Visit note: maker of wooden hobby kits, selling through craft dealers and museum shops

The customer wants a wooden, hand-cranked seesaw automaton, sold as a kit. Two acrobats ride the seesaw, and plenty of working parts must be on view beneath them. Dealers will turn the built sample all day, so it must explain itself from the front. They expect 3,000 kits a year.

What they need:
- Buyers build it at a table without glue, and no metal may be used.
- Built and moving, it must fit a shelf space 320 mm wide, 100 mm deep and 300 mm high, with its back to the wall.
- No piece may be longer than 240 mm, because of the dealers' carton. The finished toy should weigh under 200 g.
- One turn of the handle, either way, should give about one full rock. People turn at up to 60 rpm. A finger should do it with 3 N at the handle.
- The seesaw must rock through at least 27 degrees from end to end, and each rider must rise and fall at least 35 mm.
- Knuckles need 30 mm between the lowest point of the turning handle and the table.
- Visitors force things. Allow for 25 N on the handle with the works jammed, 10 N pressed down on either rider's place, and 3 N sideways at a rider's shoulder.
- It will stand in heated rooms in winter and in damp ones in summer, and must turn in both.

The customer's shop is typical of the trade: saws, routers, lathes, drills, sanding, laser cutters, die cutting, screen printing and a packing bench. Outside firms supply mouldings, wirework, turned wood, printed card and small castings.

## Design

**What the shelf and the hands ask for**

The back is against a wall and the front is the view, so the crank goes on the right-hand end. The seesaw rocks across the view, so its axis runs front to back, while the crank's runs along the box. The drive must turn a right angle.

The handle sits on a 29 mm arm. The finger's 3 N then gives 3 × 29 = 87 N mm to work with. A forced handle gives 25 × 29 = 725 N mm, and that sizes the drive.

A 35 mm rise over 27 degrees needs riders at least 35 / (2 × sin 13.5°) = 75 mm from the pivot. I put them at 88 mm on a beam 206 mm long. At 105 mm they would still fit the shelf, but would add a fifth to the beam's bending.

**Rocking the beam both ways**

One choice is a pair of cam followers pushing the beam up in turn. With cam axles 48.5 mm apart, the pushers act about 24 mm from the pivot and need 2 × 24 × sin 13.5° = 11.2 mm of lift. On a base radius of 12.7 mm that makes cams of 24 mm radius, which almost touch. At so short a lever, each 0.5 mm of play would also cost over a degree of rock.

I choose a crank pin in a slotted arm that hangs from the beam's pivot, because one pin then drives the beam both ways, on a lever of 71 mm at the ends of the swing. The pin has 18 mm of throw and its axle lies 73.4 mm from the pivot. The swing is asin(18 / 73.4) = 14.2 degrees each way, and the riders travel 2 × 88 × sin 14.2° = 43 mm.

The pivot stands 145.5 mm above the table. At full tilt the beam's end then clears the lugs on the lid by about 4.5 mm.

**Turning the corner without a spring**

Two friction discs would slip in a jam, which is attractive. Passing 87 N mm at a radius of 31 mm takes 2.8 N, however, and at a friction of 0.3 that means 9 N of steady pressure. The whole toy weighs about 1.5 N and metal springs are barred.

Instead, a 31-tooth gear meshes with a crown of 23 conical pegs. It is 65.6 mm across. On the crank's own shaft, 74 mm up, it would reach 107 mm and hit the ceiling, which is at 101 mm. Lowering the crank to 52 mm would leave only 17 mm for knuckles. So the gear has its own lay shaft at 52 mm, driven by two equal 11-tooth wheels.

A 14-tooth pinion on the crown's axle turns a 19-tooth cam gear. A 19-tooth idler takes the motion to the second cam stack, and a web on its axle carries the crank pin. The overall ratio is 31/23 × 14/19 = 0.993. The rock therefore lags the handle by 2.5 degrees a turn, which nobody will see.

**Something to watch**

Each cam axle carries three lobed cams. Only the front one works: it lifts a follower by 7.9 mm. The follower returns by its own weight. At 60 rpm the lobe falls away in about 40 degrees, or 0.11 s, and free fall covers 59 mm in that time. The largest cams have a radius of 23.6 mm, under half the axle spacing, so they pass however the stacks are meshed.

An upper shaft with its own cam, and a toothed thumb wheel outside the box, turn for show.

**Round shafts in flat sheet**

Shafts could be cut from the same sheet as everything else. An 8 × 4 mm strip under 725 N mm sees 725 / (0.246 × 8 × 4²) = 23 MPa of shear, in plywood, and it runs on its corners. A round 8 mm beech dowel sees 16 × 725 / (π × 8³) = 7 MPa, or about 9 MPa with its flat. I choose dowels.

Wheels have D-shaped bores 0.1 mm tight on flats 0.9 mm deep, and the seats are knurled. Steps and flat ends set the running gaps, so the builder measures nothing.

Beech can swell by about 1.7% across the grain. A 10 mm journal grows 0.17 mm in 0.3 mm of play, and a 6 mm one 0.10 mm in 0.2 mm.

**The box**

The box is 180 × 70 × 108 mm, held by tabs 0.1 mm longer than their slots. Inner plates stand between deck and ceiling and share the shafts with the outer walls and two posts. The shaft plate hooks over the bearing plate, which keeps the gear and the crown in mesh. Openings in the shelves and back wall save weight.

**Making 3,000 kits**

Of the 116 pieces, 82 are laser-cut from basswood plywood in 2, 3 and 4 mm. This needs no tooling, and the slots can follow each batch of sheet. The beam and most gears are 4 mm, and the two cam gears 3 mm; the first gear pair is doubled to 8 mm, because it carries 725 / 11 = 66 N at the teeth.

The other 34 pieces are turned from beech dowel. The 23 pegs make 69,000 a year, so each is turned in one set-up. For the toy itself we buy only sheet, dowel and wax. There is no wiring.

**Building and mending**

1. Build the cam unit on its bearing plate and lower it onto the deck.
2. Build the lay shaft and the upper shaft into the shaft plate, lower that in, and add the crank bracket and the crown.
3. Press on the ceiling, the left wall and the base, then the right wall with its crank shaft.
4. Add the back wall, the front frame and the crank arm.
5. Fit the trestle to the lid, lower the lid over the slotted arm, and build the seesaw between the trestle's faces.
6. Stand the acrobats in last.

A broken acrobat pulls out of its platform. The inner gears can be replaced only by taking the pressed box apart, which I accept.

**Check against the brief**

- Shelf space: met. The moving toy sweeps about 273 mm in width and 262 mm in height, and is 74 mm deep.
- Longest piece: met, 206 mm.
- Mass: about 150 g estimated; to be weighed.
- No glue, no metal: met.
- Working parts on view: met, through a front opening of 162 × 82 mm.
- Turning all day at a dealer's: wear of the journals is to be tested.
- One rock a turn, either way: met, 0.993.
- 60 rpm: met on the fall time above; sticking followers are to be tested.
- 3 N at the handle: to be tested. I estimate under 50 N mm, or 1.7 N.
- 27 degrees: to be tested. The geometry gives 28.4 degrees. Play of about 0.6 mm at a 71 mm lever can take half a degree from each end, leaving 27.4, and pins that shrink in dry air add to the play. Freeing the arm on the pivot pin, as asked for below, would leave only 26.9, so the throw must grow with it.
- Riders' travel: met, about 43 mm.
- Knuckle room: met, 39 mm.
- 10 N on a rider's place: not shown yet for beam and arm, as the plywood's strength has to be found on samples; if it falls short, the beam's slots must shrink or the arm widen. The weaker stud asked for below is to be tested. The beam sees 10 × 76.5 = 765 N mm at the stud hole, about 10 MPa, and under 20 MPa beside its longest slot. The slotted arm sees 10 × 88 = 880 N mm at the pivot, under a quarter of what it can get in a jam. The push turns the works, except at the ends of the stroke.
- 3 N sideways: to be tested. I estimate 4 N, with the slotted beam as the limit.
- 25 N on a jammed handle: missed. The crank shaft bends at 25 × 32.6 / 50.3 = 16 MPa, and beech breaks at about 100 MPa. But its 9 MPa of twist at the flat comes close to beech's shear strength along the grain, so the shaft isn't shown to hold: samples must be twisted until they break, and the 8 mm seats made thicker if they are too weak. There are other weak spots. The handle's overhang pushes the bracket up against the 2 mm ceiling with 25 × 38.5 / 21 = 46 N. The ceiling's stress there has still to be worked out, and may call for smaller openings or thicker sheet. And if someone holds the beam still, the crank pin pushes with at least 730 / 18 = 41 N, which puts about 40 MPa in the slotted arm's neck, and as much or more in the beam if it is held at one rider's place; nearer the ends of the stroke the push is higher. With no slip clutch, the arm or the beam may break. Before any kit is sold, the stud between slotted arm and beam must therefore be made to hold with 10 N on a rider's place but snap before either breaks, wherever the crank stands, with the arm no longer gripped by the pivot pin and spare studs in the kit. Its size has still to be worked out. It sits 12 mm from the pivot, so 10 N on a rider's place puts 880 / 12 = 73 N on it, which it must carry. The upper limit is the load at which the arm or the beam breaks, and that has to be found on samples. The stud's own breaking load is then to be tested against both limits, in dry and damp air. The swing must be reworked too: just 0.1 mm of play between arm and pivot pin costs 0.1 / 12 of a radian, or 0.5 degrees, and leaves 26.9 of the 27.4. The crank pin therefore needs more throw, and the arm more room to swing. The model doesn't have these changes yet: it still has the stronger stud, the arm gripped by the pivot pin, the throw of 18 mm, the arm's old room to swing and no spare studs.
- Damp and dry rooms: the play covers the swelling. In dry air a 10 mm seat can shrink by 0.17 mm, more than the 0.1 mm its bore is tight, which leaves the wheel to its knurl; to be tested on a built sample, with tighter bores if wheels creep.

design.py (build123d, millimetres) builds the pieces and their assembly, and ends with product, the parts list, where each made piece names the folder of its shop programs. Its other words: bodies: what moves as one, the first standing still; joins: how the copies of a body hold; joints: a tree, each at 0 in the pose drawn; loops: pins that close a linkage; couples: gears, screws, belts and cables; followers: pushed along until they touch; order: each copy with the way it comes from, and how far; show: about six seconds of the product at work; along: threaded on before the wire is fixed; yearly: how many are made in a year; spec: the ratings, loads, sizes and flows of such a product. Part 1 of 2:

FILE: design.py
"""Circus seesaw automaton: a hand-cranked kit of laser-cut plywood, pressed together without glue.

Drive: crank, 11:11 to the lay shaft, the large gear's 31 teeth at right angles to a crown of 23 pegs, 14:19 to the right cam stack
and over an idler to the left one. A pin on the idler's web runs in the slotted arm that hangs from the beam.
One turn of the crank, either way, turns the cams once and rocks the seesaw there and back; a push on the seesaw turns the works.
The hearts only lift their followers, and the other cams and the upper shaft turn for show.
Flat pieces are drawn as they lie on the laser, shafts along their own z.
"""
import math

from build123d import *


# Sheet and fits
T, THIN, THICK = 3, 2, 4  # most pieces; lid, back wall, shelves, large cams and second layers; gears, crank and beam. Slots follow each batch of sheet
GRIP = 0.1  # a tab is this much longer than its slot, a pressed bore this much smaller than its shaft
PLAY, SLIDE = 0.2, 0.3  # in the drive's slim bearings; in slides and on the idle shaft
STOUT_PLAY = 0.3  # in the bearings of the stout journals, where the beech swells most in damp air
FLOAT, PASSING = 0.4, 1.4  # between faces that bear on each other, and between edges that must never meet
NARROWEST = 2.15  # slots for the shelves are no narrower
LEAD = 0.4  # lead-in on tabs and shaft ends
FLAT = 0.9  # depth of the driving flats
SCORE_W, SCORE_DEEP = 0.2, 0.3

# Box
LENGTH, DEPTH, HEIGHT, FOOT = 180, 70, 108, 4
IN_X, FRONT_Y, BACK_Y = 85, T - DEPTH / 2, DEPTH / 2 - THIN  # inner faces of the walls
BASE_Z, DECK_Z, CEILING_Z, LID_Z = 7, 13, 101, HEIGHT - THIN
FLOOR_Z = DECK_Z + THIN
SILL_Z, LINTEL_Z, STILE_W = 17, 99, 9
TAB, END_TAB, SHORT_TAB = 8, 9, 6
TOP_TABS, DECK_TABS, BASE_TABS = (-75, -38, 0, 38, 75), (-71, 0, 71), (-38, 0, 38)
END_TABS = (-19.5, 0, 19.5)
DECK_END_TABS = END_TABS[:2]
STILE_TABS = (23, 58, 93)
BACK_FINGERS, BACK_FINGER = (19, 93), 10
LUGS, LUG_H = ((-25, 7), (0, 9), (25, 7)), 3.5
TONGUE_X, TONGUE_W, TONGUE_OUT = 70, 13, 3.5
FOOT_W, RIM = 6, 3.5

# Seams, each a line from one point to another; they are scored into one piece
CORNER_X, RAIL_SEAM_Z = LENGTH / 2 - STILE_W, (FOOT + SILL_Z) / 2
WALL_SEAMS = (((FRONT_Y, LINTEL_Z), (DEPTH / 2, LINTEL_Z)),)
TOP_RAIL_SEAMS = tuple(((x, LINTEL_Z), (x, LID_Z)) for x in (-CORNER_X, CORNER_X))
BOTTOM_RAIL_SEAMS = (((-CORNER_X, RAIL_SEAM_Z), (CORNER_X, RAIL_SEAM_Z)), *(((x, FOOT), (x, SILL_Z)) for x in (-CORNER_X, CORNER_X)))

# Gearing: tooth counts
MODULE, PRESSURE_ANGLE, BACKLASH = 2, 20, 0.2
TOOTH = (0.9, 1.25)  # addendum and dedendum in modules
PINION_Z, LAY_GEAR_Z, LARGE_Z = 11, 14, 31
TRANSFER_Z, SMALL_Z, CAM_GEAR_Z = 23, 14, 19
OUTER_Z, OUTER_MODULE, OUTER_TOOTH = 29, 1.5, (0.9, 0.9)
SPOKES, SPOKE_W, RIM_R, HUB_R = 6, 4, 25, 10

# Crown pegs are cones with a rack tooth's outline, so that they bear on the large gear's flanks
PEG_SHANK_D, PEG_BACKLASH = 3, 0.6
PEG_SHANK = T - SLIDE  # it ends inside the disc, which runs against the back wall
PEG_PITCH_D = (math.pi * MODULE + BACKLASH) / 2 - PEG_BACKLASH
PEG_TIP, PEG_ROOT = (MODULE * part for part in TOOTH)  # from the pitch plane
PEG_TIP_D, PEG_ROOT_D = (PEG_PITCH_D + 2 * h * math.tan(math.radians(PRESSURE_ANGLE)) for h in (-PEG_TIP, PEG_ROOT))


def centres(*teeth):
    return MODULE * sum(teeth) / 2


def polar(r, degrees, about=(0, 0)):
    return about[0] + r * math.cos(math.radians(degrees)), about[1] + r * math.sin(math.radians(degrees))


def leg(hypotenuse, other):
    return math.sqrt(hypotenuse**2 - other**2)


def bearing_of(a, b):
    return math.degrees(math.atan2(b[1] - a[1], b[0] - a[0]))


# Axles across the box, as (x, z)
LAY_HEIGHT, UPPER_Y, CRANK_Y = 52, -8, -2.4
CAMS = LEFT_CAM, RIGHT_CAM = (-45.5, 46), (3, 46)
CAM_GAP = RIGHT_CAM[0] - LEFT_CAM[0]
IDLER = (LEFT_CAM[0] + CAM_GAP / 2, RIGHT_CAM[1] + leg(centres(CAM_GEAR_Z, CAM_GEAR_Z), CAM_GAP / 2))
TRANSFER = (RIGHT_CAM[0] + leg(centres(SMALL_Z, CAM_GEAR_Z), LAY_HEIGHT - RIGHT_CAM[1]), LAY_HEIGHT)
PIVOT = (0, 145.5)

# Layers from front to back: the y of each front face
HEART_Y, MIDDLE_Y, HEAD_H = -27, -11, 1.2
BAR_Y = HEART_Y + T + FLOAT
POST_Y = BAR_Y + T + FLOAT
BEAM_Y = -THICK / 2
SWING_Y = BEAM_Y + THICK + THIN  # the slotted arm
LARGE_CAM_Y = SWING_Y - FLOAT - HEAD_H - PASSING - THIN
WEB_Y = SWING_Y + T + FLOAT
GEAR_Y = WEB_Y + THICK + T
CAM_GEAR_Y = GEAR_Y + THICK - T
PLATE_Y = GEAR_Y + THICK + FLOAT
TRANSFER_Y = BACK_Y - T - FLOAT
TRESTLE_Y = THICK / 2 + 2 * T + FLOAT  # inner faces, each side of the middle
WASHER_Y = TRESTLE_Y + T + FLOAT

# Shafts along the box, as (y, z), and the x of each left face
LAY = (TRANSFER_Y - PEG_ROOT - centres(LARGE_Z), LAY_HEIGHT)
CRANK = (CRANK_Y, LAY_HEIGHT + leg(centres(PINION_Z, PINION_Z), CRANK_Y - LAY[0]))
UPPER = (UPPER_Y, LAY_HEIGHT + leg(centres(PINION_Z, LAY_GEAR_Z), UPPER_Y - LAY[0]))
LARGE_X = TRANSFER[0] + centres(TRANSFER_Z) - THICK / 2
SHAFT_PLATE_X = LARGE_X - FLOAT - T
LAY_GEAR_X = SHAFT_PLATE_X - FLOAT - THICK
BRACKET_X = 64
PINION_X = IN_X - FLOAT - 2 * THICK  # the first pair of gears has two layers
OUTER_X = IN_X + T + FLOAT
END_CAM_X = -IN_X + FLOAT
ARM_X = 113.5
CRANK_R, CRANK_TURN = 29, 20

# Dowels: each shaft's steps (diameter, length) and flats (from, to, diameter) along its own z.
# Every journal is round, and every wheel is pressed home against a step or the end of its flat, which sets the running gaps.
HUB_D, SEAT_D, SHAFT_D, PIN_D, STUB_D, PIP_D, HEAD_D = 10, 8, 6, 5, 4, 3, 7
CRANK_START, CAM_AXLE_END, AXLE_END = BRACKET_X - 0.5, PLATE_Y + T + 0.5, DEPTH / 2 + 0.6
CRANK_STEPS = ((SEAT_D, PINION_X - CRANK_START), (HUB_D, OUTER_X + THICK - PINION_X), (SEAT_D, ARM_X + T - OUTER_X), (PIN_D, 2))
CRANK_FLATS = tuple((x - CRANK_START, x + length - CRANK_START, d)
                    for x, length, d in ((PINION_X, 2 * THICK, HUB_D), (OUTER_X, THICK, HUB_D), (ARM_X - T, THICK + 2 * T, SEAT_D)))
LAY_STEPS = ((HUB_D, LARGE_X + THICK - LAY_GEAR_X), (SEAT_D, PINION_X + THICK - LARGE_X), (SHAFT_D, T))
LAY_FLATS = tuple((x - LAY_GEAR_X, x + length - LAY_GEAR_X, d)
                  for x, length, d in ((LAY_GEAR_X, THICK, HUB_D), (LARGE_X, THICK, HUB_D), (PINION_X, 2 * THICK, SEAT_D)))
UPPER_STEPS = ((STUB_D, T + FLOAT), (SHAFT_D, LAY_GEAR_X + THICK - END_CAM_X), (STUB_D, T))
UPPER_FLATS = tuple((x + IN_X + T, x + length + IN_X + T, SHAFT_D) for x, length in ((END_CAM_X, 2 * T), (LAY_GEAR_X, THICK)))
CAM_STEPS = ((SHAFT_D, CAM_AXLE_END - CAM_GEAR_Y - T), (SEAT_D, CAM_GEAR_Y + T - LARGE_CAM_Y - THIN), (HUB_D, LARGE_CAM_Y + THIN - POST_Y - T - FLOAT),
             (SEAT_D, POST_Y + T + FLOAT - HEART_Y), (PIN_D, THIN), (PIP_D, 0.8))
CAM_FLATS = tuple((CAM_AXLE_END - back, CAM_AXLE_END - front, d) for front, back, d in (
    (CAM_GEAR_Y, CAM_GEAR_Y + T, SEAT_D), (LARGE_CAM_Y, LARGE_CAM_Y + THIN, HUB_D), (POST_Y + T + FLOAT, MIDDLE_Y + T, HUB_D),
    (HEART_Y, HEART_Y + T, SEAT_D), (HEART_Y - THIN, HEART_Y, PIN_D)))
COLLAR_Y = PLATE_Y + T + PLAY  # of the two axles that run in the bearing plate and the back wall
TRANSFER_STEPS = ((SHAFT_D, AXLE_END - TRANSFER_Y - T), (SEAT_D, TRANSFER_Y - COLLAR_Y), (HUB_D, T), (SEAT_D, COLLAR_Y - GEAR_Y))
TRANSFER_FLATS = tuple((AXLE_END - y - length, AXLE_END - y, SEAT_D) for y, length in ((TRANSFER_Y, T), (GEAR_Y, THICK)))
IDLER_STEPS = ((SHAFT_D, AXLE_END - COLLAR_Y - T), (HUB_D, T), (SEAT_D, COLLAR_Y - WEB_Y))
IDLER_FLATS = ((AXLE_END - GEAR_Y - THICK, AXLE_END - WEB_Y, SEAT_D),)
PIVOT_STEPS = ((PIN_D, T + LEAD), (SHAFT_D, 2 * WASHER_Y), (PIN_D, T + THIN + 0.3), (PIP_D, 0.6))
CRANK_PIN_STEPS = ((STUB_D, THICK), (PIN_D, T + 2 * FLOAT), (SEAT_D, HEAD_H))
STUD_STEPS = ((PIN_D, SWING_Y + T - BEAM_Y), (HEAD_D, HEAD_H))
HANDLE_STEPS = ((PIN_D, T + THICK), (HEAD_D, 15))

# Every pressed seat has a straight knurl over its whole length, which bites into the plywood wherever the cut scatters: along each flat,
# and at these places (from, to, diameter). It is low enough to pass through a bearing
KNURL = PLAY / 2
PIVOT_BACK = WASHER_Y + T + LEAD
PIVOT_KNURLS = tuple((PIVOT_BACK - back, PIVOT_BACK - front, d) for front, back, d in (
    (WASHER_Y, WASHER_Y + T, PIN_D), (FLOAT - TRESTLE_Y, TRESTLE_Y - FLOAT, SHAFT_D), (-WASHER_Y - T - THIN, -WASHER_Y, PIN_D)))
CRANK_PIN_KNURLS, STUD_KNURLS, HANDLE_KNURLS = (((0, length, d),) for (d, length), *_ in (CRANK_PIN_STEPS, STUD_STEPS, HANDLE_STEPS))

# Cams: (angle, radius). The heart's lobe is eased so that it meets its follower at under 24 degrees both ways
HEART = ((0, 17.2), (13, 19.6), (25, 20.6), (37, 19.6), (48, 17), (57, 14.5), (66, 12.8), (78, 12.7), (90, 12.7), (105, 12.7), (135, 12.7),
         (170, 13), (210, 13.3), (255, 13.7), (290, 14.1), (312, 14), (332, 13.8), (347, 15.1))
MIDDLE_CAM = ((7, 17.5), (24, 20.5), (40, 22), (55, 22), (67, 21), (78, 17.5), (91, 13.5), (106, 16), (128, 18), (146, 18.5), (168, 18),
              (200, 15.5), (245, 14), (287, 14.5), (320, 12.5), (345, 13.5))
# The large cams stay short of half the gap between the axles, so they pass each other however the stacks are meshed
LARGE_CAM = ((8, 21.3), (24, 23.3), (38, 23.6), (55, 23.6), (71, 23.6), (87, 23.6), (102, 23.3), (122, 21.8), (150, 19.7), (180, 18.5), (220, 18.3),
             (260, 19.5), (290, 20.6), (315, 20.2), (335, 19.3), (352, 19))
END_CAM = ((10, 8), (55, 8.5), (90, 10), (108, 9.5), (125, 10.5), (140, 10), (153, 11), (168, 10.2), (182, 11.2), (196, 10.8), (208, 12.5),
           (217, 13), (228, 15), (241, 15.8), (255, 13.5), (268, 10), (290, 8), (330, 8))
BASE_R, LOBE_R = min(r for _, r in HEART), max(r for _, r in HEART)
LIFT = LOBE_R - BASE_R

# Followers, measured from the cam axle; at full lift their tops stay under the hanger's bridge and the ceiling
STEM_W, CLIP_Z, CLIP_H, HEAD_TOP, FORK_TOP, SPARE = 7, 22, 5, 42.5, 45, 0.6
NOSE_R, NOSE_W = 15, 14  # a broad, shallow sole keeps the side thrust low
HANGER_R, HANGER_NOSE_Z, FINGER_Z, BRIDGE_Z = 7, 86, 83, CEILING_Z - T
HANGER_TABS, TIE_Z, TIE_Y = (-25, -10), 81, -2
TIE_BACK = LARGE_CAM_Y + THIN
POST_TABS, POST_TAB = (-7, 7), 5
SHOES_X, SHOE_TAB_X = (LEFT_CAM[0] + 6, RIGHT_CAM[0] + 6, 55), 3
PLATE_LEGS, LEG_W, TRUSS_W = (-48, 20), 10, 7
RIB_TABS = (*PLATE_LEGS, 62)  # each loaded rib of the deck rests in the back wall
SHAFT_PLATE_FEET, SHAFT_PLATE_TOP, HOOK_Z = (-18, 13.5), -10, LAY_HEIGHT + TRUSS_W / 2
STRIP_FRONT, STRIP_BACK = -12.5, 1
BRACKET_TAB_Z, BRACKET_FOOT_Y = 96, 26

# Seesaw
TILT = 12.6
BEAM_HALF, BEAM_TOP, STAND_X, DISC_X = 103, 8, 88, 75
BEAM_SLOTS, BEAM_SLOT_Z = ((-58.5, -46), (-41, -16), (18, 36), (39, 45), (49.5, 62)), 3.6
BEAM_SEAMS = tuple(((side * DISC_X, 0), (side * BEAM_HALF, 0)) for side in (-1, 1))  # above the half-discs
PLATFORM_L, PLATFORM_W, BEAM_TABS, FIGURE_TAB_X, FIGURE_TAB = 26, 15, ((-7, 8), (9.5, 3)), 2.6, 7
TRESTLE_FOOT, TRESTLE_R, KEY_W, KEY_OUT = 35, 7.5, 14, 5
EAR_X, TRESTLE_TABS, TRESTLE_TAB = 26, (-22, 22), 5
STAR_Z, STAR_R, STAR_WAIST = 19.5, 6.8, 2.9
ROCKER_R, ROCKER_ANGLE = 12, 17
BEAM_PIN = polar(ROCKER_R, ROCKER_ANGLE)

# Pin and slotted arm
THROW, SLOT_SPARE, RAIL_W, ARM_SWEEP = 18, 0.8, 3.4, 16.3
REACH, SLOT_WAY = math.dist(PIVOT, IDLER), bearing_of(PIVOT, IDLER)
SWING = math.degrees(math.asin(THROW / REACH))
CRANK_PIN = polar(REACH * math.cos(math.radians(TILT)) - leg(THROW, REACH * math.sin(math.radians(TILT))), SLOT_WAY - TILT, PIVOT)
THROW_ANGLE = bearing_of(IDLER, CRANK_PIN)

# Acrobats: strokes of each outline, from the middle of the platform. The four fingers are cut as one
GIRL = (
    ((-3, 0), (-2.7, 3.5), (-1, 7), (-0.7, 10)),
    ((0.3, 11), (1, 17), (2.2, 22), (4.5, 25.3), (6, 28)),
    ((2.5, 31), (-3, 33.5), (-8, 36), (-11, 40.5), (-10.5, 46), (-7, 51)),
    ((-6.5, 52.7),), ((-3, 55.5),),
    ((-0.5, 60), (2, 65.5), (4, 72), (7, 74.3), (11.5, 75), (14, 76.5), (14.3, 78.7)),
    ((12, 81.5), (11.5, 84.5), (12.5, 87.5)),
    ((11.2, 89), (12.5, 91.3), (16, 92.5)),
    ((18, 94), (19.5, 93.5), (19.7, 91.7)),
    ((22.5, 92), (25.5, 91), (28, 88.5)),
    ((26.7, 87.7),), ((27, 84.5), (28.4, 82.2)), ((28, 81.4), (26.7, 80.8)), ((26.9, 79.9), (26.2, 79.2)),
    ((26.1, 77.5), (24.5, 76), (20.7, 76)),
    ((20, 73.5), (20, 70), (19.5, 64.5), (18, 61), (14.5, 57.5), (9.5, 53)),
    ((9, 51.3), (6.7, 48.5), (5.5, 45)),
    ((9.5, 40), (13.5, 34.5), (14.5, 30.5), (12.7, 26), (9, 18), (5, 9.5)),
    ((4.7, 7), (7, 4), (11, 2.7), (12.7, 0)))
GIRL_BACK = (
    ((-1.5, 0), (0, 5), (2, 10), (4, 19), (8, 27.5)),
    ((1, 33.5), (-6, 39.5), (-7, 45.5), (-3, 52), (1.5, 59), (3.1, 67), (4.8, 72.5), (9.5, 74.5), (17, 72.7), (22, 71), (26.5, 68.8), (30.5, 67.7)),
    ((34, 67.5), (37, 66.5), (41.5, 65.3)),
    ((45, 65.6), (48, 65.7), (51, 64.9)), ((51.6, 64.1), (50.9, 63.4)), ((44.5, 63.6),), ((46.8, 62.8),), ((47, 62), (46.4, 61.5)),
    ((43.5, 61.7), (40.5, 62.5)),
    ((36, 62.4), (32.5, 63), (29, 64.3)),
    ((24.5, 64.3), (18.5, 65.3), (13, 65)),
    ((9.5, 58), (4.5, 52), (3, 48), (4.5, 44.5)),
    ((9, 40.5), (14, 36.5), (16.7, 32), (15.7, 27.5), (11.7, 18.5), (7.7, 10)),
    ((8.5, 7.5), (11.3, 5), (14.7, 3.3), (15.7, 0)))
GIRL_ARM = (
    ((3.5, 73.7), (-3, 72.7), (-7.5, 72.5), (-16.5, 71)),
    ((-21, 71.8), (-25, 72.4), (-28, 71.9)), ((-28.6, 71.2), (-28, 70.4)), ((-22.5, 69.7),), ((-25.6, 69),), ((-25.9, 68.3), (-25.2, 67.6)),
    ((-21, 67.3), (-17, 68)),
    ((-11, 67.4), (-7, 67.5), (-3, 68.2), (4, 67.8)),
    ((6, 65.7), (9.5, 65.8), (12.7, 69), (12.7, 73), (9, 75), (3.5, 73.7)))
BOY = (
    ((-5, 0), (-4, 1.8), (0, 3.2), (2.3, 5.5), (1.5, 8)),
    ((-1.5, 13), (-4.5, 18), (-7, 22.5), (-8, 26.5), (-5.5, 30.5), (-1, 34.5), (3, 38), (5.5, 40)),
    ((4.3, 42.8), (3.5, 45)),
    ((0, 48), (-3.3, 51.2), (-5.7, 54.3), (-6.3, 57), (-6.5, 60), (-6.2, 62.5), (-7, 64.5), (-8.3, 65.8)),
    ((-11, 65.5), (-12.6, 66.4), (-12.6, 68.3)), ((-13.2, 69.2), (-13, 70.1)),
    ((-14.2, 70.5), (-14.6, 71.2)), ((-13.5, 73), (-13.1, 75.5), (-12.5, 77.5)),
    ((-13.5, 79), (-12.5, 80.7), (-10.5, 81.7), (-9, 81.4)),
    ((-6.5, 82.2), (-4, 82), (-2.5, 81)),
    ((-0.5, 81.4), (0.6, 80), (0, 78.3)),
    ((1, 76.5), (1, 74), (0, 71.5), (-2, 69.5)),
    ((0, 67.3), (3, 66.8), (7, 65), (9, 60.5), (10.7, 54.5), (13, 50)),
    ((14.7, 48.3),),
    ((17.5, 46), (19.5, 42.5), (19.2, 38), (17, 34), (12, 30), (6, 26.5), (1.5, 24)),
    ((3.5, 22), (5.2, 18.5), (6, 13.5), (7, 8.5), (8.7, 3.5), (9, 0)))
BOY_BACK = (
    ((-8.5, 0), (-8, 2.5), (-5, 4.7), (-1.5, 6), (1, 8)),
    ((-2, 14.5), (-5.5, 21), (-6.5, 25.5), (-1.5, 32), (5.5, 37.5), (8, 41)),
    ((6, 46), (1.5, 53), (-1, 59), (0, 64.8), (4, 66.4), (7.7, 64), (8.4, 57), (11, 49), (15.5, 43), (15.5, 35), (8, 29), (0, 25)),
    ((2.5, 21), (3.7, 16.5), (5, 12), (7.5, 9), (10, 6.3), (10, 0)))
BOY_ARM = (
    ((9, 66.7), (12.5, 66.5), (16, 66.3)),
    ((19.5, 67.3), (23.5, 67.2), (28, 67)),
    ((31.5, 68), (34, 68.7), (36.6, 68.6)), ((37.3, 67.9), (36.7, 67.1)), ((31, 66),), ((33.3, 65.7),), ((33.6, 64.9), (33, 64.2)),
    ((30.5, 63.9), (27.5, 64.2)),
    ((24, 63.3), (19, 62.2), (16, 62.5)),
    ((12, 61.5), (8.7, 60.3)),
    ((6.5, 57.5), (2, 57.6), (-0.3, 61.5), (1.1, 66), (5, 67.6), (9, 66.7)))
GIRL_SHOULDER, BOY_SHOULDER = (8.5, 70), (4, 62)


def meshing(teeth, mate_teeth, mate_phase, toward_mate):
    """The angle of a tooth of a gear that meshes with a mate lying in that direction."""
    return (toward_mate + (180 - mate_teeth * (mate_phase - toward_mate - 180)) / teeth) % (360 / teeth)


# Timing: the angle of one tooth of each gear, with the cams as they stand
IDLER_PHASE = 270  # a tooth straight down: the two cam gears are then mirror images, one piece turned over
CAM_PHASE = meshing(CAM_GEAR_Z, CAM_GEAR_Z, IDLER_PHASE, bearing_of(RIGHT_CAM, IDLER))
TRANSFER_PHASE = meshing(SMALL_Z, CAM_GEAR_Z, CAM_PHASE, bearing_of(TRANSFER, RIGHT_CAM))
LARGE_PHASE = 180 / LARGE_Z
PINION_PHASE = meshing(PINION_Z, PINION_Z, 0, bearing_of(CRANK, LAY)) - CRANK_TURN
UPPER_PHASE = meshing(PINION_Z, LAY_GEAR_Z, 0, bearing_of(UPPER, LAY))


# Sketch features, each drawn into the open sketch
def area(x0, x1, y0, y1, radius=0, mode=Mode.ADD):
    with Locations(((x0 + x1) / 2, (y0 + y1) / 2)):
        if radius:
            RectangleRounded(x1 - x0, y1 - y0, radius, mode=mode)
        else:
            Rectangle(x1 - x0, y1 - y0, mode=mode)


def window(x0, x1, y0, y1, radius=0):
    area(x0, x1, y0, y1, radius, Mode.SUBTRACT)


UP, LEFT, DOWN, RIGHT = 0, 90, 180, 270


def tabs(places, length, way, height=T):
    """Tabs with a lead-in, standing out from those points of an edge."""
    half = (length + GRIP) / 2
    with Locations(*[Location(place, way) for place in places]):
        Polygon((-half, 0), (half, 0), (half, height - LEAD), (half - LEAD, height), (LEAD - half, height), (-half, height - LEAD), align=None)


def slots(places, width, height):
    with Locations(*places):
        Rectangle(width, height, mode=Mode.SUBTRACT)


def holes(places, d):
    with Locations(*places):
        Circle(d / 2, mode=Mode.SUBTRACT)


def keyed_bore(d):
    """A D-shaped hole that is pressed onto a shaft's flat."""
    r = (d - GRIP) / 2
    chord = math.sqrt(r**2 - (r - FLAT) ** 2)
    with BuildLine(mode=Mode.PRIVATE) as rim:
        ThreePointArc((chord, FLAT - r), (0, r), (-chord, FLAT - r))
        Line((-chord, FLAT - r), (chord, FLAT - r))
    make_face(rim.edges(), mode=Mode.SUBTRACT)


def toothed_disc(teeth, phase, tooth=TOOTH, module=MODULE):
    """An involute gear with a tooth at the angle phase."""
    pitch, alpha = module * teeth / 2, math.radians(PRESSURE_ANGLE)
    base, tip, root = pitch * math.cos(alpha), pitch + tooth[0] * module, pitch - tooth[1] * module
    start = base if base - root > 0.3 else root  # below the base circle the flank is radial
    radii = (start, (start + tip) / 2, tip)

    def half_angle(r):
        roll = math.acos(min(base / r, 1))
        return math.degrees((math.pi * module - BACKLASH) / (4 * pitch) + math.tan(alpha) - alpha - math.tan(roll) + roll)

    edges = []
    for k in range(teeth):
        at = phase + k * 360 / teeth
        for side in (-1, 1):
            edges.append(Edge.make_three_point_arc(*[polar(r, at + side * half_angle(r)) for r in radii]))
            if start > root:
                edges.append(Edge.make_line(*[polar(r, at + side * half_angle(r)) for r in (root, base)]))
        edges.append(Edge.make_line(polar(tip, at - half_angle(tip)), polar(tip, at + half_angle(tip))))
        edges.append(Edge.make_line(polar(root, at + half_angle(root)), polar(root, at + 360 / teeth - half_angle(root))))
    make_face(edges)


def lobed_disc(table):
    with BuildLine(mode=Mode.PRIVATE) as rim:
        Spline(*[polar(r, angle) for angle, r in table], periodic=True)
    make_face(rim.edges())


def lever(hub_r, end_r, length, angle):
    """Two circles and the tangents between them."""
    lean, end = math.degrees(math.acos((hub_r - end_r) / length)), polar(length, angle)
    with BuildLine(mode=Mode.PRIVATE) as rim:
        ThreePointArc(*[polar(hub_r, angle + a) for a in (lean, 180, -lean)])
        Line(polar(hub_r, angle - lean), polar(end_r, angle - lean, end))
        ThreePointArc(*[polar(end_r, angle + a, end) for a in (-lean, 0, lean)])
        Line(polar(end_r, angle + lean, end), polar(hub_r, angle + lean))
    make_face(rim.edges())


def strut(a, b, width):
    """A round-ended bar from one point to another."""
    with Locations(((a[0] + b[0]) / 2, (a[1] + b[1]) / 2)):
        SlotCenterToCenter(math.dist(a, b), width, rotation=bearing_of(a, b))


def bosses(places, r):
    with Locations(*places):
        Circle(r)


def score(seams, thickness=T):
    """Fine lines in the upper face of the open part."""
    for a, b in seams:
        with Locations(Location(((a[0] + b[0]) / 2, (a[1] + b[1]) / 2, thickness), bearing_of(a, b))):
            Box(math.dist(a, b), SCORE_W, 2 * SCORE_DEEP, mode=Mode.SUBTRACT)


def rounded_polygon(corners, radius):
    with BuildLine(mode=Mode.PRIVATE) as rim:
        FilletPolyline(*corners, radius=radius)
        Line(corners[-1], corners[0])
    make_face(rim.edges())


def silhouette(strokes):
    """Smooth strokes that meet in corners; a straight sole closes an open outline."""
    with BuildLine(mode=Mode.PRIVATE) as rim:
        Spline(*strokes[0])
        for before, stroke in zip(strokes, strokes[1:]):
            (Spline if len(stroke) > 1 else Line)(before[-1], *stroke)
        if strokes[-1][-1] != strokes[0][0]:
            Line(strokes[-1][-1], strokes[0][0])
    make_face(rim.edges())


def shelf(front_tabs, back_tabs, end_tabs):
    """A level plate between the four walls."""
    area(-IN_X, IN_X, FRONT_Y, BACK_Y)
    if back_tabs:
        tabs([(x, BACK_Y) for x in back_tabs], TAB, UP, THIN)
    tabs([(x, FRONT_Y) for x in front_tabs], TAB, DOWN)
    tabs([(-IN_X, y) for y in end_tabs], END_TAB, LEFT)
    tabs([(IN_X, y) for y in end_tabs], END_TAB, RIGHT)


def shelf_slots(places, length, z):
    slots([(at, z + THIN / 2) for at in places], length, NARROWEST)


def end_wall():
    area(FRONT_Y, DEPTH / 2, FOOT, LID_Z)
    area(FRONT_Y, FRONT_Y + FOOT_W, 0, FOOT)
    area(BACK_Y - FOOT_W, DEPTH / 2, 0, FOOT)
    tabs([(FRONT_Y, z) for z in STILE_TABS], TAB, LEFT)
    for y, length in LUGS:
        area(y - (length + GRIP) / 2, y + (length + GRIP) / 2, LID_Z - T, HEIGHT + LUG_H, 2.2)
    shelf_slots(END_TABS[1:2], END_TAB, BASE_Z)  # closed, so that it grips the base
    for y in END_TABS[::2]:
        window(y - END_TAB / 2, y + END_TAB / 2, FOOT, BASE_Z + THIN)
    shelf_slots(DECK_END_TABS, END_TAB, DECK_Z)
    shelf_slots(END_TABS, END_TAB, CEILING_Z)
    slots([(BACK_Y + THIN / 2, z) for z in BACK_FINGERS], THIN, BACK_FINGER)


# Box
def make_deck():
    with BuildPart() as deck:
        with BuildSketch():
            shelf(DECK_TABS, RIB_TABS, DECK_END_TABS)
            slots([(x, BAR_Y + T / 2) for x, _ in CAMS], 5.6, T + 2 * FLOAT + SLIDE)
            slots([(x + dx, POST_Y + T / 2) for x, _ in CAMS for dx in POST_TABS], POST_TAB, T)
            slots([(x + SHOE_TAB_X, HEART_Y + T / 2) for x in SHOES_X], TAB, T)
            slots([(x, PLATE_Y + T / 2) for x in PLATE_LEGS], SHORT_TAB, T)
            slots([*((SHAFT_PLATE_X + T / 2, y) for y in SHAFT_PLATE_FEET), (BRACKET_X + T / 2, BRACKET_FOOT_Y)], T, SHORT_TAB)
            for x0, x1, y0 in ((-81, -53.5, -10.5), (-42.5, 14.5, -7), (-42.5, -20, -10.5), (25.5, 50, -7), (70, 81, -10.5), (70, LENGTH, 6.5),
                               (-LENGTH, -70, 6.5)):
                window(x0, x1, y0, DEPTH, 3)  # ribs under and behind the floor strip
        extrude(amount=THIN)
    return deck.part


def make_base():
    with BuildPart() as base:
        with BuildSketch():
            shelf(BASE_TABS, (), END_TABS)
            for x in (-TONGUE_X, TONGUE_X):
                area(x - (TONGUE_W + GRIP) / 2, x + (TONGUE_W + GRIP) / 2, -DEPTH / 2 - TONGUE_OUT, FRONT_Y + T, 2)
            window(T - IN_X, IN_X - T, FRONT_Y + T, DEPTH, 2)  # open to the back
        extrude(amount=THIN)
    return base.part


def make_ceiling():
    """Holds the tops of the hangers and inner plates."""
    with BuildPart() as ceiling:
        with BuildSketch():
            shelf(TOP_TABS, TOP_TABS, END_TABS)
            slots([(x, y) for x, _ in CAMS for y in HANGER_TABS], T, SHORT_TAB)
            slots([(SHAFT_PLATE_X + T / 2, SHAFT_PLATE_TOP), (BRACKET_X + T / 2, CRANK[0])], T, TAB)
            slots([(IDLER[0], PLATE_Y + T / 2)], SHORT_TAB, T)
            slots([(x, side * (TRESTLE_Y + T / 2)) for x in TRESTLE_TABS for side in (-1, 1)], TRESTLE_TAB, T)
            left, right, front, back = RIM - IN_X, IN_X - RIM, FRONT_Y + RIM, BACK_Y - RIM
            for opening in ((left, -50, front, back), (-41, -1.5, front, -14.5), (7.5, right, front, -16.5), (-60, -27.5, -4.5, back),
                            (-60, ARM_SWEEP + 1, -4.5, TRESTLE_Y), (-15, 18, 13.5, back), (27.5, 61.5, -3.5, back), (27.5, 49, -8.5, 0), (69.5, right, -10, back)):
                window(*opening, 2)
        extrude(amount=THIN)
    return ceiling.part


def make_left_wall():
    with BuildPart() as wall:
        with BuildSketch():
            end_wall()
            holes([UPPER], STUB_D + SLIDE)
            with Locations((0, 63)):
                SlotOverall(24, 16, mode=Mode.SUBTRACT)
        extrude(amount=T)
    return wall.part


def make_right_wall():
    with BuildPart() as wall:
        with BuildSketch():
            end_wall()
            holes([CRANK], HUB_D + STOUT_PLAY)
            holes([LAY], SHAFT_D + PLAY)
        extrude(amount=T)
        score(WALL_SEAMS)
    return wall.part


def make_back_wall():
    with BuildPart() as wall:
        with BuildSketch():
            area(-IN_X, IN_X, BASE_Z - THIN, LID_Z)
            tabs([(x, LID_Z) for x in TOP_TABS], TAB, UP, THIN)
            tabs([(-IN_X, z) for z in BACK_FINGERS], BACK_FINGER, LEFT)
            tabs([(IN_X, z) for z in BACK_FINGERS], BACK_FINGER, RIGHT)
            shelf_slots(TOP_TABS, TAB, CEILING_Z)
            shelf_slots(RIB_TABS, TAB, DECK_Z)
            window(-LENGTH, PLATE_LEGS[1] - TAB, 0, DECK_Z - RIM, 4)  # the sill is deep only under the gears
            slots([(BRACKET_X + T / 2, BRACKET_TAB_Z)], T, SHORT_TAB)
            for x0, x1, top in ((-80.5, TRANSFER[0] - 6, CEILING_Z - RIM), (TRANSFER[0] + 6, 80.5, BRACKET_TAB_Z - 6),
                                (TRANSFER[0] + 6, BRACKET_X - 4, CEILING_Z - RIM)):
                window(x0, x1, SILL_Z + 1, top, 4)
            Polygon((IDLER[0] - 6, IDLER[1]), (IDLER[0] + 6, IDLER[1]), (IDLER[0] + 9, CEILING_Z), (IDLER[0] - 9, CEILING_Z), align=None)
            bosses([IDLER], 6.5)
            holes([TRANSFER, IDLER], SHAFT_D + PLAY)
        extrude(amount=THIN)
    return wall.part


def make_top_rail():
    with BuildPart() as rail:
        with BuildSketch():
            area(-LENGTH / 2, LENGTH / 2, LINTEL_Z, LID_Z)
            tabs([(x, LID_Z) for x in TOP_TABS], TAB, UP, THIN)
            shelf_slots(TOP_TABS, TAB, CEILING_Z)
        extrude(amount=T)
        score(TOP_RAIL_SEAMS)
    return rail.part


def make_bottom_rail():
    with BuildPart() as rail:
        with BuildSketch():
            area(-LENGTH / 2, LENGTH / 2, FOOT, SILL_Z)
            with Locations(*[(side * x, FOOT / 2) for side in (-1, 1) for x in (TONGUE_X, (LENGTH - FOOT_W) / 2)]):
                Rectangle(FOOT_W, FOOT)
            shelf_slots(DECK_TABS, TAB, DECK_Z)
            shelf_slots(BASE_TABS, TAB, BASE_Z)
            shelf_slots((-TONGUE_X, TONGUE_X), TONGUE_W, BASE_Z)
        extrude(amount=T)
        score(BOTTOM_RAIL_SEAMS)
    return rail.part


def make_stile():
    with BuildPart() as stile:
        with BuildSketch():
            area(CORNER_X, LENGTH / 2, SILL_Z, LINTEL_Z)
            slots([(IN_X + T / 2, z) for z in STILE_TABS], T, TAB)
        extrude(amount=T)
    return stile.part


def make_lid():
    with BuildPart() as lid:
        with BuildSketch():
            RectangleRounded(LENGTH, DEPTH, 3)
            slots([(x, FRONT_Y - T / 2) for x in TOP_TABS], TAB, T)
            slots([(x, BACK_Y + THIN / 2) for x in TOP_TABS], TAB, THIN)
            for y, length in LUGS:
                slots([(side * (IN_X + T / 2), y) for side in (-1, 1)], T, length)
            slots([(PIVOT[0], side * (TRESTLE_Y + T / 2)) for side in (-1, 1)], TRESTLE_FOOT - GRIP, T)
            window(-ARM_SWEEP, ARM_SWEEP, SWING_Y - PASSING, TRESTLE_Y)  # the slotted arm swings here
        extrude(amount=THIN)
    return lid.part


# Fixed pieces inside the box
def make_floor_strip():
    with BuildPart() as strip:
        with BuildSketch():
            area(-69, 78, STRIP_FRONT, STRIP_BACK, 3)
            for x0, x1 in ((-17, 4), (36, 46)):
                window(x0, x1, STRIP_FRONT - 5, STRIP_FRONT + 5, 2)
            fillet(vertices().filter_by(lambda v: abs(v.Y - STRIP_FRONT) < 0.01 and -20 < v.X < 50), 2.5)
            for x in PLATE_LEGS:
                area(x - LEG_W / 2, x + LEG_W / 2, STRIP_FRONT + 6, PLATE_Y + 2 * T, 3)
            slots([(x, PLATE_Y + T / 2) for x in PLATE_LEGS], SHORT_TAB, T)
        extrude(amount=THIN)
    return strip.part


def make_bearing_plate():
    """A truss between deck, ceiling and shaft plate that carries the cam axles, the idler and the transfer axle."""
    foot = FLOOR_Z + THIN
    with BuildPart() as plate:
        with BuildSketch():
            for a, b in ((LEFT_CAM, IDLER), (IDLER, RIGHT_CAM), (RIGHT_CAM, TRANSFER)):
                strut(a, b, TRUSS_W)
            strut(LEFT_CAM, RIGHT_CAM, TRUSS_W - 2)
            for x in PLATE_LEGS:
                area(x - LEG_W / 2, x + LEG_W / 2, foot, RIGHT_CAM[1] + 2)
            area(IDLER[0] - LEG_W / 2, IDLER[0] + LEG_W / 2, IDLER[1], CEILING_Z)
            area(TRANSFER[0], SHAFT_PLATE_X + T - FLOAT, HOOK_Z - TRUSS_W, HOOK_Z)
            bosses([*CAMS, IDLER, TRANSFER], 7.5)
            tabs([(x, foot) for x in PLATE_LEGS], SHORT_TAB, DOWN, THIN + T)
            tabs([(IDLER[0], CEILING_Z)], SHORT_TAB, UP, THIN + 1)
            holes(CAMS, SHAFT_D + PLAY)
            holes([IDLER, TRANSFER], SEAT_D + STOUT_PLAY)
        extrude(amount=T)
    return plate.part


def make_shaft_plate():
    """Carries the inner ends of lay shaft and upper shaft, and hooks over the bearing plate to hold the crown in mesh."""
    with BuildPart() as plate:
        with BuildSketch():
            area(SHAFT_PLATE_TOP - 6, SHAFT_PLATE_TOP + 6, 86, CEILING_Z)
            rounded_polygon([(18, FLOOR_Z), (18, 20), (3, 22), (0, 40), (0, 58), (SHAFT_PLATE_TOP + 8, 80), (SHAFT_PLATE_TOP + 6, 90),
                             (SHAFT_PLATE_TOP - 6, 90), (SHAFT_PLATE_TOP - 4, 72), (-9, 58), (-9, 24), (BAR_Y, 29), (BAR_Y, FLOOR_Z)], 2.5)
            bosses([LAY], 9)
            area(LAY[0], PLATE_Y + T, HOOK_Z - 1, HOOK_Z + 4)
            area(PLATE_Y - T, PLATE_Y + T + 2.5, HOOK_Z - 5, HOOK_Z + 4, 1)
            window(PLATE_Y, PLATE_Y + T, HOOK_Z - TRUSS_W, HOOK_Z)
            window(STRIP_FRONT - 0.2, STRIP_BACK + 0.2, FLOOR_Z, FLOOR_Z + THIN)
            tabs([(y, FLOOR_Z) for y in SHAFT_PLATE_FEET], SHORT_TAB, DOWN)
            tabs([(SHAFT_PLATE_TOP, CEILING_Z)], TAB, UP, THIN + 1)
            holes([LAY], HUB_D + STOUT_PLAY)
            holes([UPPER], STUB_D + SLIDE)
        extrude(amount=T)
    return plate.part


def make_crank_bracket():
    """Stands between deck and ceiling, so that the crank's reaction bears on shoulders whichever way it points."""
    with BuildPart() as bracket:
        with BuildSketch():
            bosses([CRANK], 8.5)
            area(CRANK[0] - 5.5, CRANK[0] + 5.5, CRANK[1], CEILING_Z)
            area(CRANK[0], BACK_Y, BRACKET_TAB_Z - 4, BRACKET_TAB_Z + 4)
            strut(CRANK, (BRACKET_FOOT_Y, FLOOR_Z + 4), TRUSS_W - 1)
            area(BRACKET_FOOT_Y - LEG_W / 2, BRACKET_FOOT_Y + LEG_W / 2, FLOOR_Z, FLOOR_Z + 4)
            tabs([(CRANK[0], CEILING_Z)], TAB, UP, THIN + 1)
            tabs([(BACK_Y, BRACKET_TAB_Z)], SHORT_TAB, RIGHT, THIN)
            tabs([(BRACKET_FOOT_Y, FLOOR_Z)], SHORT_TAB, DOWN)
            holes([CRANK], SEAT_D + STOUT_PLAY)
        extrude(amount=T)
    return bracket.part


def make_post():
    """Front bearing of a cam axle, behind the follower."""
    floor = FLOOR_Z - RIGHT_CAM[1]
    with BuildPart() as post:
        with BuildSketch():
            Circle(7.2)
            Polygon((-10.5, floor), (10.5, floor), (10.5, floor + 2.5), (2.5, floor + 4), (2.5, 0), (-2.5, 0), (-2.5, floor + 4), (-10.5, floor + 2.5), align=None)
            tabs([(x, floor) for x in POST_TABS], POST_TAB, DOWN)
            holes([(0, 0)], SEAT_D + STOUT_PLAY)
        extrude(amount=T)
    return post.part


def make_shoe():
    with BuildPart() as shoe:
        with BuildSketch():
            rounded_polygon([(10.5, 0), (7, 4.5), (-9, 4.5), (-10.5, 0)], 3)
            tabs([(SHOE_TAB_X, 0)], TAB, DOWN)
        extrude(amount=T)
    return shoe.part


def make_hanger():
    """Its ring steadies the upper shaft, its nose guides the follower's fork, and its finger keeps the follower's head upright."""
    front, finger = BAR_Y + T + FLOAT, BAR_Y - T - FLOAT
    with BuildPart() as hanger:
        with BuildSketch():
            strut((front + HANGER_R, UPPER[1]), UPPER, 2 * HANGER_R)
            area(HANGER_TABS[1] - 4.5, HANGER_TABS[1] + 4.5, UPPER[1], CEILING_Z)
            area(BAR_Y + FLOAT, HANGER_TABS[1], HANGER_NOSE_Z, CEILING_Z, 1.5)
            area(finger - T, HANGER_TABS[1], BRIDGE_Z, CEILING_Z)
            area(finger - T, finger, FINGER_Z, CEILING_Z, 1.2)
            area(UPPER_Y, TIE_BACK, TIE_Z - T, TIE_Z + THIN + T, 1.5)  # lug for the tie
            tabs([(y, CEILING_Z) for y in HANGER_TABS], SHORT_TAB, UP, THIN + 1)
            window(TIE_Y, TIE_BACK, TIE_Z, TIE_Z + THIN)
            window(BAR_Y + FLOAT + T, HANGER_TABS[1] - 2, HANGER_NOSE_Z + T, BRIDGE_Z - 1, 1.5)
            SlotArc(Edge.make_three_point_arc(*[polar(3.7, a, (front + HANGER_R, UPPER[1])) for a in (125, 180, 235)]), 2.2, mode=Mode.SUBTRACT)
            holes([UPPER], SHAFT_D + 2 * SLIDE)
        extrude(amount=T)
    return hanger.part


def make_hanger_tie():
    """Lies over the upper shaft, halved into both hangers; its notches keep the collars beside them."""
    front, collar_back = -13, UPPER_Y + 5.5
    with BuildPart() as tie:
        with BuildSketch():
            area(LEFT_CAM[0] - 5, 24, front, TIE_BACK, 2)
            window(LEFT_CAM[0] - 5, LEFT_CAM[0], front, collar_back - 3)
            for x, _ in CAMS:
                window(x - (T - GRIP) / 2, x + (T - GRIP) / 2, front, TIE_Y)
                window(x, x + 1.5 * T + 2 * FLOAT, front, collar_back - 1)
        extrude(amount=THIN)
    return tie.part


# Shafts
def dowel(steps, flats=()):
    """A turned dowel with a lead-in at each end, and its driving flats toward -y."""
    profile, z = [], 0
    for d, length in steps:
        profile += [(d / 2, z), (d / 2, z + length)]
        z += length
    first, last = steps[0][0] / 2, steps[-1][0] / 2
    with BuildPart() as shaft:
        with BuildSketch(Plane.XZ):
            Polygon((0, 0), (first - LEAD, 0), (first, LEAD), *profile[1:-1], (last, z - LEAD), (last - LEAD, z), (0, z), align=None)
        revolve(axis=Axis.Z)
        for start, end, d in flats:
            with Locations((0, FLAT - d / 2, start)):
                Box(d, d, end - start, align=(Align.CENTER, Align.MAX, Align.MIN), mode=Mode.SUBTRACT)
    return shaft.part


def make_crank_shaft():
    return dowel(CRANK_STEPS, CRANK_FLATS)


def make_lay_shaft():
    return dowel(LAY_STEPS, LAY_FLATS)


def make_upper_shaft():
    return dowel(UPPER_STEPS, UPPER_FLATS)


def make_cam_axle():
    return dowel(CAM_STEPS, CAM_FLATS)


def make_transfer_axle():
    return dowel(TRANSFER_STEPS, TRANSFER_FLATS)


def make_idler_axle():
    return dowel(IDLER_STEPS, IDLER_FLATS)


def make_pivot_pin():
    return dowel(PIVOT_STEPS)


def make_crank_pin():
    return dowel(CRANK_PIN_STEPS)


def make_crown_peg():
    r, tip = PEG_SHANK_D / 2, PEG_ROOT + PEG_TIP
    with BuildPart() as peg:
        with BuildSketch(Plane.XZ):
            Polygon((0, -PEG_SHANK), (r - LEAD, -PEG_SHANK), (r, LEAD - PEG_SHANK), (r, 0), (PEG_ROOT_D / 2, 0), (PEG_TIP_D / 2, tip), (0, tip), align=None)
        revolve(axis=Axis.Z)
    return peg.part


def make_stud():
    return dowel(STUD_STEPS)


def make_handle():
    return dowel(HANDLE_STEPS)


# Gears, washers and cams
def gear(teeth, phase, shaft_d, thickness=THICK, spokes=0):
    with BuildPart() as wheel:
        with BuildSketch():
            toothed_disc(teeth, phase)
            if spokes:
                spoke_windows(spokes, SPOKE_W, shaft_d / 2 + 3, centres(teeth) - 5, 45)
            keyed_bore(shaft_d)
        extrude(amount=thickness)
    return wheel.part


def washer(d, shaft_d, keyed=True, thickness=T, fit=-GRIP):
    with BuildPart() as disc:
        with BuildSketch():
            Circle(d / 2)
            if keyed:
                keyed_bore(shaft_d)
            else:
                holes([(0, 0)], shaft_d + fit)
        extrude(amount=thickness)
    return disc.part


def cam(table, shaft_d, thickness=T):
    with BuildPart() as plate:
        with BuildSketch():
            lobed_disc(table)
            keyed_bore(shaft_d)
        extrude(amount=thickness)
    return plate.part


def spoke_windows(count, width, hub_r, rim_r, phase):
    """The openings between straight spokes."""
    with BuildSketch(mode=Mode.PRIVATE) as openings:
        Circle(rim_r)
        Circle(hub_r, mode=Mode.SUBTRACT)
        with PolarLocations(rim_r / 2, count, phase):
            Rectangle(rim_r + 2, width, mode=Mode.SUBTRACT)
        fillet(openings.vertices(), 2)
    add(openings.sketch, mode=Mode.SUBTRACT)


def make_crank_pinion():
    return gear(PINION_Z, PINION_PHASE, HUB_D)


def make_upper_pinion():
    return gear(PINION_Z, UPPER_PHASE, SHAFT_D)


def make_lay_wheel():
    return gear(PINION_Z, 0, SEAT_D)


def make_lay_gear():
    return gear(LAY_GEAR_Z, 0, HUB_D)


def make_transfer_pinion():
    return gear(SMALL_Z, TRANSFER_PHASE, SEAT_D)


def make_cam_gear():
    return gear(CAM_GEAR_Z, CAM_PHASE, SEAT_D, T, spokes=4)


def make_idler():
    return gear(CAM_GEAR_Z, IDLER_PHASE, SEAT_D, spokes=4)


def make_transfer_wheel():
    """The crown's disc: its pegs stand into the back of the large gear, in the middle of the teeth's width"""
    pitch = centres(TRANSFER_Z)
    with BuildPart() as wheel:
        with BuildSketch():
            Circle(pitch + 3.7)
            with PolarLocations(pitch, TRANSFER_Z):
                Circle((PEG_SHANK_D - GRIP) / 2, mode=Mode.SUBTRACT)
            spoke_windows(4, SPOKE_W + 1, SEAT_D / 2 + 3, pitch - 3.7, 45)
            keyed_bore(SEAT_D)
        extrude(amount=T)
    return wheel.part


def make_large_gear():
    with BuildPart() as wheel:
        with BuildSketch():
            toothed_disc(LARGE_Z, LARGE_PHASE)
            spoke_windows(SPOKES, SPOKE_W, HUB_R, RIM_R, 90)
            keyed_bore(HUB_D)
        extrude(amount=THICK)
    return wheel.part


def make_outer_gear():
    """A thumb wheel on the crank shaft; it meshes with nothing."""
    with BuildPart() as wheel:
        with BuildSketch():
            toothed_disc(OUTER_Z, 0, OUTER_TOOTH, OUTER_MODULE)
            SlotArc(Edge.make_three_point_arc(polar(11.5, 100), polar(11.5, 130), polar(12.5, 160)), 4.4, mode=Mode.SUBTRACT)
            with Locations(Location(polar(11, 62), -CRANK_TURN)):
                Rectangle(4.4, 4.4, mode=Mode.SUBTRACT)
            holes([polar(12.5, 14)], 4.6)
            with Locations(polar(12, 222)):
                with BuildSketch(mode=Mode.PRIVATE) as drop:
                    lever(2.6, 1, 5, 70)
                add(drop.sketch, mode=Mode.SUBTRACT)
            keyed_bore(HUB_D)
        extrude(amount=THICK)
    return wheel.part


def make_crank_arm():
    with BuildPart() as arm:
        with BuildSketch():
            lever(8, 5.5, CRANK_R, -90)
            keyed_bore(SEAT_D)
            holes([(0, -CRANK_R)], PIN_D - GRIP)
        extrude(amount=THICK)
    return arm.part


def make_crank_washer():
    return washer(15.5, SEAT_D)


def make_handle_washer():
    return washer(11, PIN_D, keyed=False)


def make_end_collar():
    return washer(14.5, SHAFT_D)


def make_shaft_collar():
    """A ring that rides on the upper shaft, between a hanger and the tie."""
    return washer(12, SHAFT_D, keyed=False, fit=SLIDE)


def make_end_cam():
    return cam(END_CAM, SHAFT_D)


def make_heart_cam():
    return cam(HEART, SEAT_D)

def make_heart_face():
    """The heart's front layer; it covers the seat that carries the torque."""
    return cam(HEART, PIN_D, THIN)


def make_middle_cam():
    return cam(MIDDLE_CAM, HUB_D)


def make_large_cam():
    with BuildPart() as plate:
        with BuildSketch():
            lobed_disc(LARGE_CAM)
            SlotArc(Edge.make_three_point_arc(*[polar(11.5, a) for a in (140, 200, 260)]), 6.5, mode=Mode.SUBTRACT)
            keyed_bore(HUB_D)
        extrude(amount=THIN)
    return plate.part


def make_crank_web():
    """Carries the pin that works the slotted arm"""
    with BuildPart() as web:
        with BuildSketch():
            lever(7, 4.8, THROW, THROW_ANGLE)
            keyed_bore(SEAT_D)
            holes([polar(THROW, THROW_ANGLE)], STUB_D - GRIP)
        extrude(amount=THICK)
    return web.part


def make_slotted_arm():
    """Hangs from the pivot inside the trestle and steps aside under the lid to the crank pin"""
    slot = PIN_D + PLAY
    near, far = (polar(REACH + way * (THROW + SLOT_SPARE), SLOT_WAY) for way in (-1, 1))
    near_r, far_r = slot / 2 + RAIL_W, slot / 2 + RAIL_W - 0.8  # the far end passes the right cam axle
    with BuildPart() as arm:
        with BuildSketch():
            lever(7, 5, ROCKER_R, ROCKER_ANGLE)
            rounded_polygon([(-6.8, 0), (-5.2, -43.5), (near[0], near[1] + near_r - 0.5), polar(near_r - 1, SLOT_WAY - 90, near), far,
                             polar(far_r - 0.5, SLOT_WAY + 90, far), (-6.5, -62), (5, -45), (6.8, 0)], 1.5)
            with Locations(near):
                with BuildSketch(mode=Mode.PRIVATE) as rails:
                    lever(near_r, far_r, math.dist(near, far), SLOT_WAY)
                add(rails.sketch)
            with Locations(polar(REACH, SLOT_WAY)):
                SlotCenterToCenter(math.dist(near, far), slot, rotation=SLOT_WAY, mode=Mode.SUBTRACT)
            holes([(0, 0)], SHAFT_D - GRIP)
            holes([BEAM_PIN], PIN_D - GRIP)
        extrude(amount=T)
    return arm.part


# Followers
def make_follower_bar():
    """Slides on the cam axle by its slot and on the hanger by its fork, which has room for a thick sheet."""
    guide, fork = SEAT_D + SLIDE, T + 2 * SLIDE
    with BuildPart() as bar:
        with BuildSketch():
            area(-2, 2, DECK_Z - LIFT - SPARE - RIGHT_CAM[1], 0, 1.5)
            area(-STEM_W / 2, STEM_W / 2, 0, 30)
            bosses([(0, 32.5)], 7.5)
            area(-fork / 2 - 2.5, fork / 2 + 2.5, 32.5, FORK_TOP, 1)
            with Locations((0, -LIFT / 2)):
                SlotCenterToCenter(LIFT, guide + 6, rotation=90)
                SlotOverall(LIFT + SEAT_D + 2 * SPARE, guide, rotation=90, mode=Mode.SUBTRACT)
            window(-fork / 2, fork / 2, HANGER_NOSE_Z - RIGHT_CAM[1] - LIFT - 2 * SPARE, FORK_TOP)
            slots([(0, CLIP_Z)], T, CLIP_H)
        extrude(amount=T)
    return bar.part


def make_follower_head():
    """Its curved sole rides on the heart cam."""
    toe = BASE_R + NOSE_R - leg(NOSE_R, NOSE_W / 2)
    with BuildPart() as head:
        with BuildSketch():
            with BuildLine():
                ThreePointArc((-NOSE_W / 2, toe), (0, BASE_R), (NOSE_W / 2, toe))
                Polyline((NOSE_W / 2, toe), (NOSE_W / 2, toe + 1), (STEM_W / 2, toe + 2), (-STEM_W / 2, toe + 2), (-NOSE_W / 2, toe + 1), (-NOSE_W / 2, toe))
            make_face()
            area(-STEM_W / 2, STEM_W / 2, toe, 30)
            area(-5.5, 5.5, 25.5, 37, 2.5)
            area(-2.7, 2.7, 30, HEAD_TOP, 1)
            slots([(0, CLIP_Z)], T, CLIP_H)
        extrude(amount=T)
    return head.part


def make_follower_clip():
    """Its tab ties head and bar; its lip keeps the sole on the cam's rim."""
    reach = THIN + 3 * FLOAT
    with BuildPart() as clip:
        with BuildSketch():
            Polygon((0, BASE_R + 1.5), (0, CLIP_Z + 4), (-2, CLIP_Z + 4), (-2, BASE_R + 5), (-reach - 2, BASE_R + 3.5), (-reach - 2, BASE_R - 4),
                    (-reach, BASE_R - 4), (-reach, BASE_R + 1.5), align=None)
            tabs([(0, CLIP_Z)], CLIP_H, RIGHT, 2 * T)
        extrude(amount=T)
    return clip.part


# Trestle and seesaw
def make_trestle_face():
    """Comes up through the lid from below: its ears lie between lid and ceiling, and a key over the lid locks it."""
    top, foot = (0, PIVOT[1] - HEIGHT), (TRESTLE_FOOT / 2, 0)
    touch = polar(TRESTLE_R, bearing_of(top, foot) + math.degrees(math.acos(TRESTLE_R / math.dist(top, foot))), top)
    sole = CEILING_Z + THIN - HEIGHT
    with BuildPart() as face:
        with BuildSketch():
            with BuildLine():
                Polyline((-touch[0], touch[1]), (-foot[0], 0), (-foot[0], -THIN), (foot[0], -THIN), foot, touch)
                ThreePointArc(touch, (0, top[1] + TRESTLE_R), (-touch[0], touch[1]))
            make_face()
            for x0, x1 in ((-EAR_X, -KEY_W + 3), (KEY_W - 3, EAR_X)):
                area(x0, x1, sole, -THIN)
            tabs([(x, sole) for x in TRESTLE_TABS], TRESTLE_TAB, DOWN, THIN + LEAD)
            window(-KEY_W / 2, KEY_W / 2, GRIP / 2, T - GRIP / 2)  # tight on all four sides of the key
            Polygon(*[polar(STAR_WAIST if k % 2 else STAR_R, 90 + 36 * k, (0, STAR_Z)) for k in range(10)], align=None, mode=Mode.SUBTRACT)
            holes([top], SHAFT_D + PLAY)
        extrude(amount=T)
    return face.part


def make_trestle_key():
    """Lies on the lid between the faces, clear of the slotted arm, and passes out through the front one."""
    with BuildPart() as key:
        with BuildSketch():
            area(-(KEY_W + GRIP) / 2, (KEY_W + GRIP) / 2, -TRESTLE_Y - T - KEY_OUT, 0, 3)
            area(-KEY_W, KEY_W, -TRESTLE_Y, SWING_Y - PASSING, 1)
            window(3 - KEY_W, KEY_W - 3, T - TRESTLE_Y, SWING_Y + T, 2)
        extrude(amount=T)
    return key.part


def make_rear_key():
    """Locks the rear face from outside"""
    with BuildPart() as key:
        with BuildSketch():
            area(-KEY_W / 2 - 1.5, KEY_W / 2 + 1.5, TRESTLE_Y + T, TRESTLE_Y + T + KEY_OUT, 1)
            tabs([(0, TRESTLE_Y + T)], KEY_W, DOWN)
        extrude(amount=T)
    return key.part


def make_pivot_washer():
    return washer(15, PIN_D, keyed=False)


def make_pivot_cap():
    return washer(8.5, PIN_D, keyed=False, thickness=THIN)


def make_pivot_spacer():
    return washer(10, SHAFT_D, keyed=False)


def make_hub_disc():
    return washer(17, SHAFT_D, keyed=False)


def make_rocker():
    """Lies between beam and slotted arm; the stud keys all three together"""
    with BuildPart() as rocker:
        with BuildSketch():
            lever(9.5, 5, ROCKER_R, ROCKER_ANGLE)
            holes([(0, 0)], SHAFT_D - GRIP)
            holes([BEAM_PIN], PIN_D - GRIP)
        extrude(amount=THIN)
    return rocker.part


def make_beam():
    with BuildPart() as beam:
        with BuildSketch():
            with BuildLine():
                Polyline((BEAM_HALF, 0), (BEAM_HALF, BEAM_TOP), (70, BEAM_TOP), (0, 9.6))
                ThreePointArc((BEAM_HALF, 0), (STAND_X + 1, -7.3), (DISC_X, 0))
                Line((DISC_X, 0), (0, -2.3))
                mirror(about=Plane.YZ)
            make_face()
            Circle(7)
            for x in (-STAND_X, STAND_X):
                window(x - PLATFORM_L / 2 - 0.1, x + PLATFORM_L / 2 + 0.1, BEAM_TOP - T, BEAM_TOP)
                for at, length in BEAM_TABS:
                    tabs([(x + at, BEAM_TOP - T)], length, UP)
                with Locations((math.copysign(STAND_X + 1, x), -0.9)):
                    SlotOverall(5.5, T, mode=Mode.SUBTRACT)
            for x0, x1 in BEAM_SLOTS:
                window(x0, x1, BEAM_SLOT_Z - T / 2, BEAM_SLOT_Z + T / 2, 0.5)
            holes([BEAM_PIN], PIN_D - GRIP)
            holes([(0, 0)], SHAFT_D - GRIP)
        extrude(amount=THICK)
        score(BEAM_SEAMS, THICK)
    return beam.part


def make_platform():
    """Its slots are tight across the sheet too, so that the acrobat can't lean."""
    with BuildPart() as platform:
        with BuildSketch():
            RectangleRounded(PLATFORM_L, PLATFORM_W, 3.5)
            for at, length in BEAM_TABS:
                slots([(at, 0)], length, THICK - GRIP)
            slots([(FIGURE_TAB_X, BEAM_Y + (THIN - T) / 2)], FIGURE_TAB, T + THIN - GRIP)  # takes both feet
        extrude(amount=T)
    return platform.part


def figure(strokes, shoulder, tab=0, thickness=T):
    """One layer of an acrobat, with a hole for the shoulder peg and a tab that long under the foot."""
    with BuildPart() as cutout:
        with BuildSketch():
            silhouette(strokes)
            if tab:
                tabs([(FIGURE_TAB_X, 0)], FIGURE_TAB, DOWN, tab)
            slots([shoulder], T, T)
        extrude(amount=thickness)
    return cutout.part


def make_girl():
    return figure(GIRL, GIRL_SHOULDER, tab=T + 2)


def make_girl_back():
    """Her far leg and far arm."""
    return figure(GIRL_BACK, GIRL_SHOULDER, tab=T, thickness=THIN)


def make_girl_arm():
    return figure(GIRL_ARM, GIRL_SHOULDER)


def make_boy():
    return figure(BOY, BOY_SHOULDER, tab=T + 2)


def make_boy_back():
    """His far leg."""
    return figure(BOY_BACK, BOY_SHOULDER, tab=T, thickness=THIN)


def make_boy_arm():
    return figure(BOY_ARM, BOY_SHOULDER)
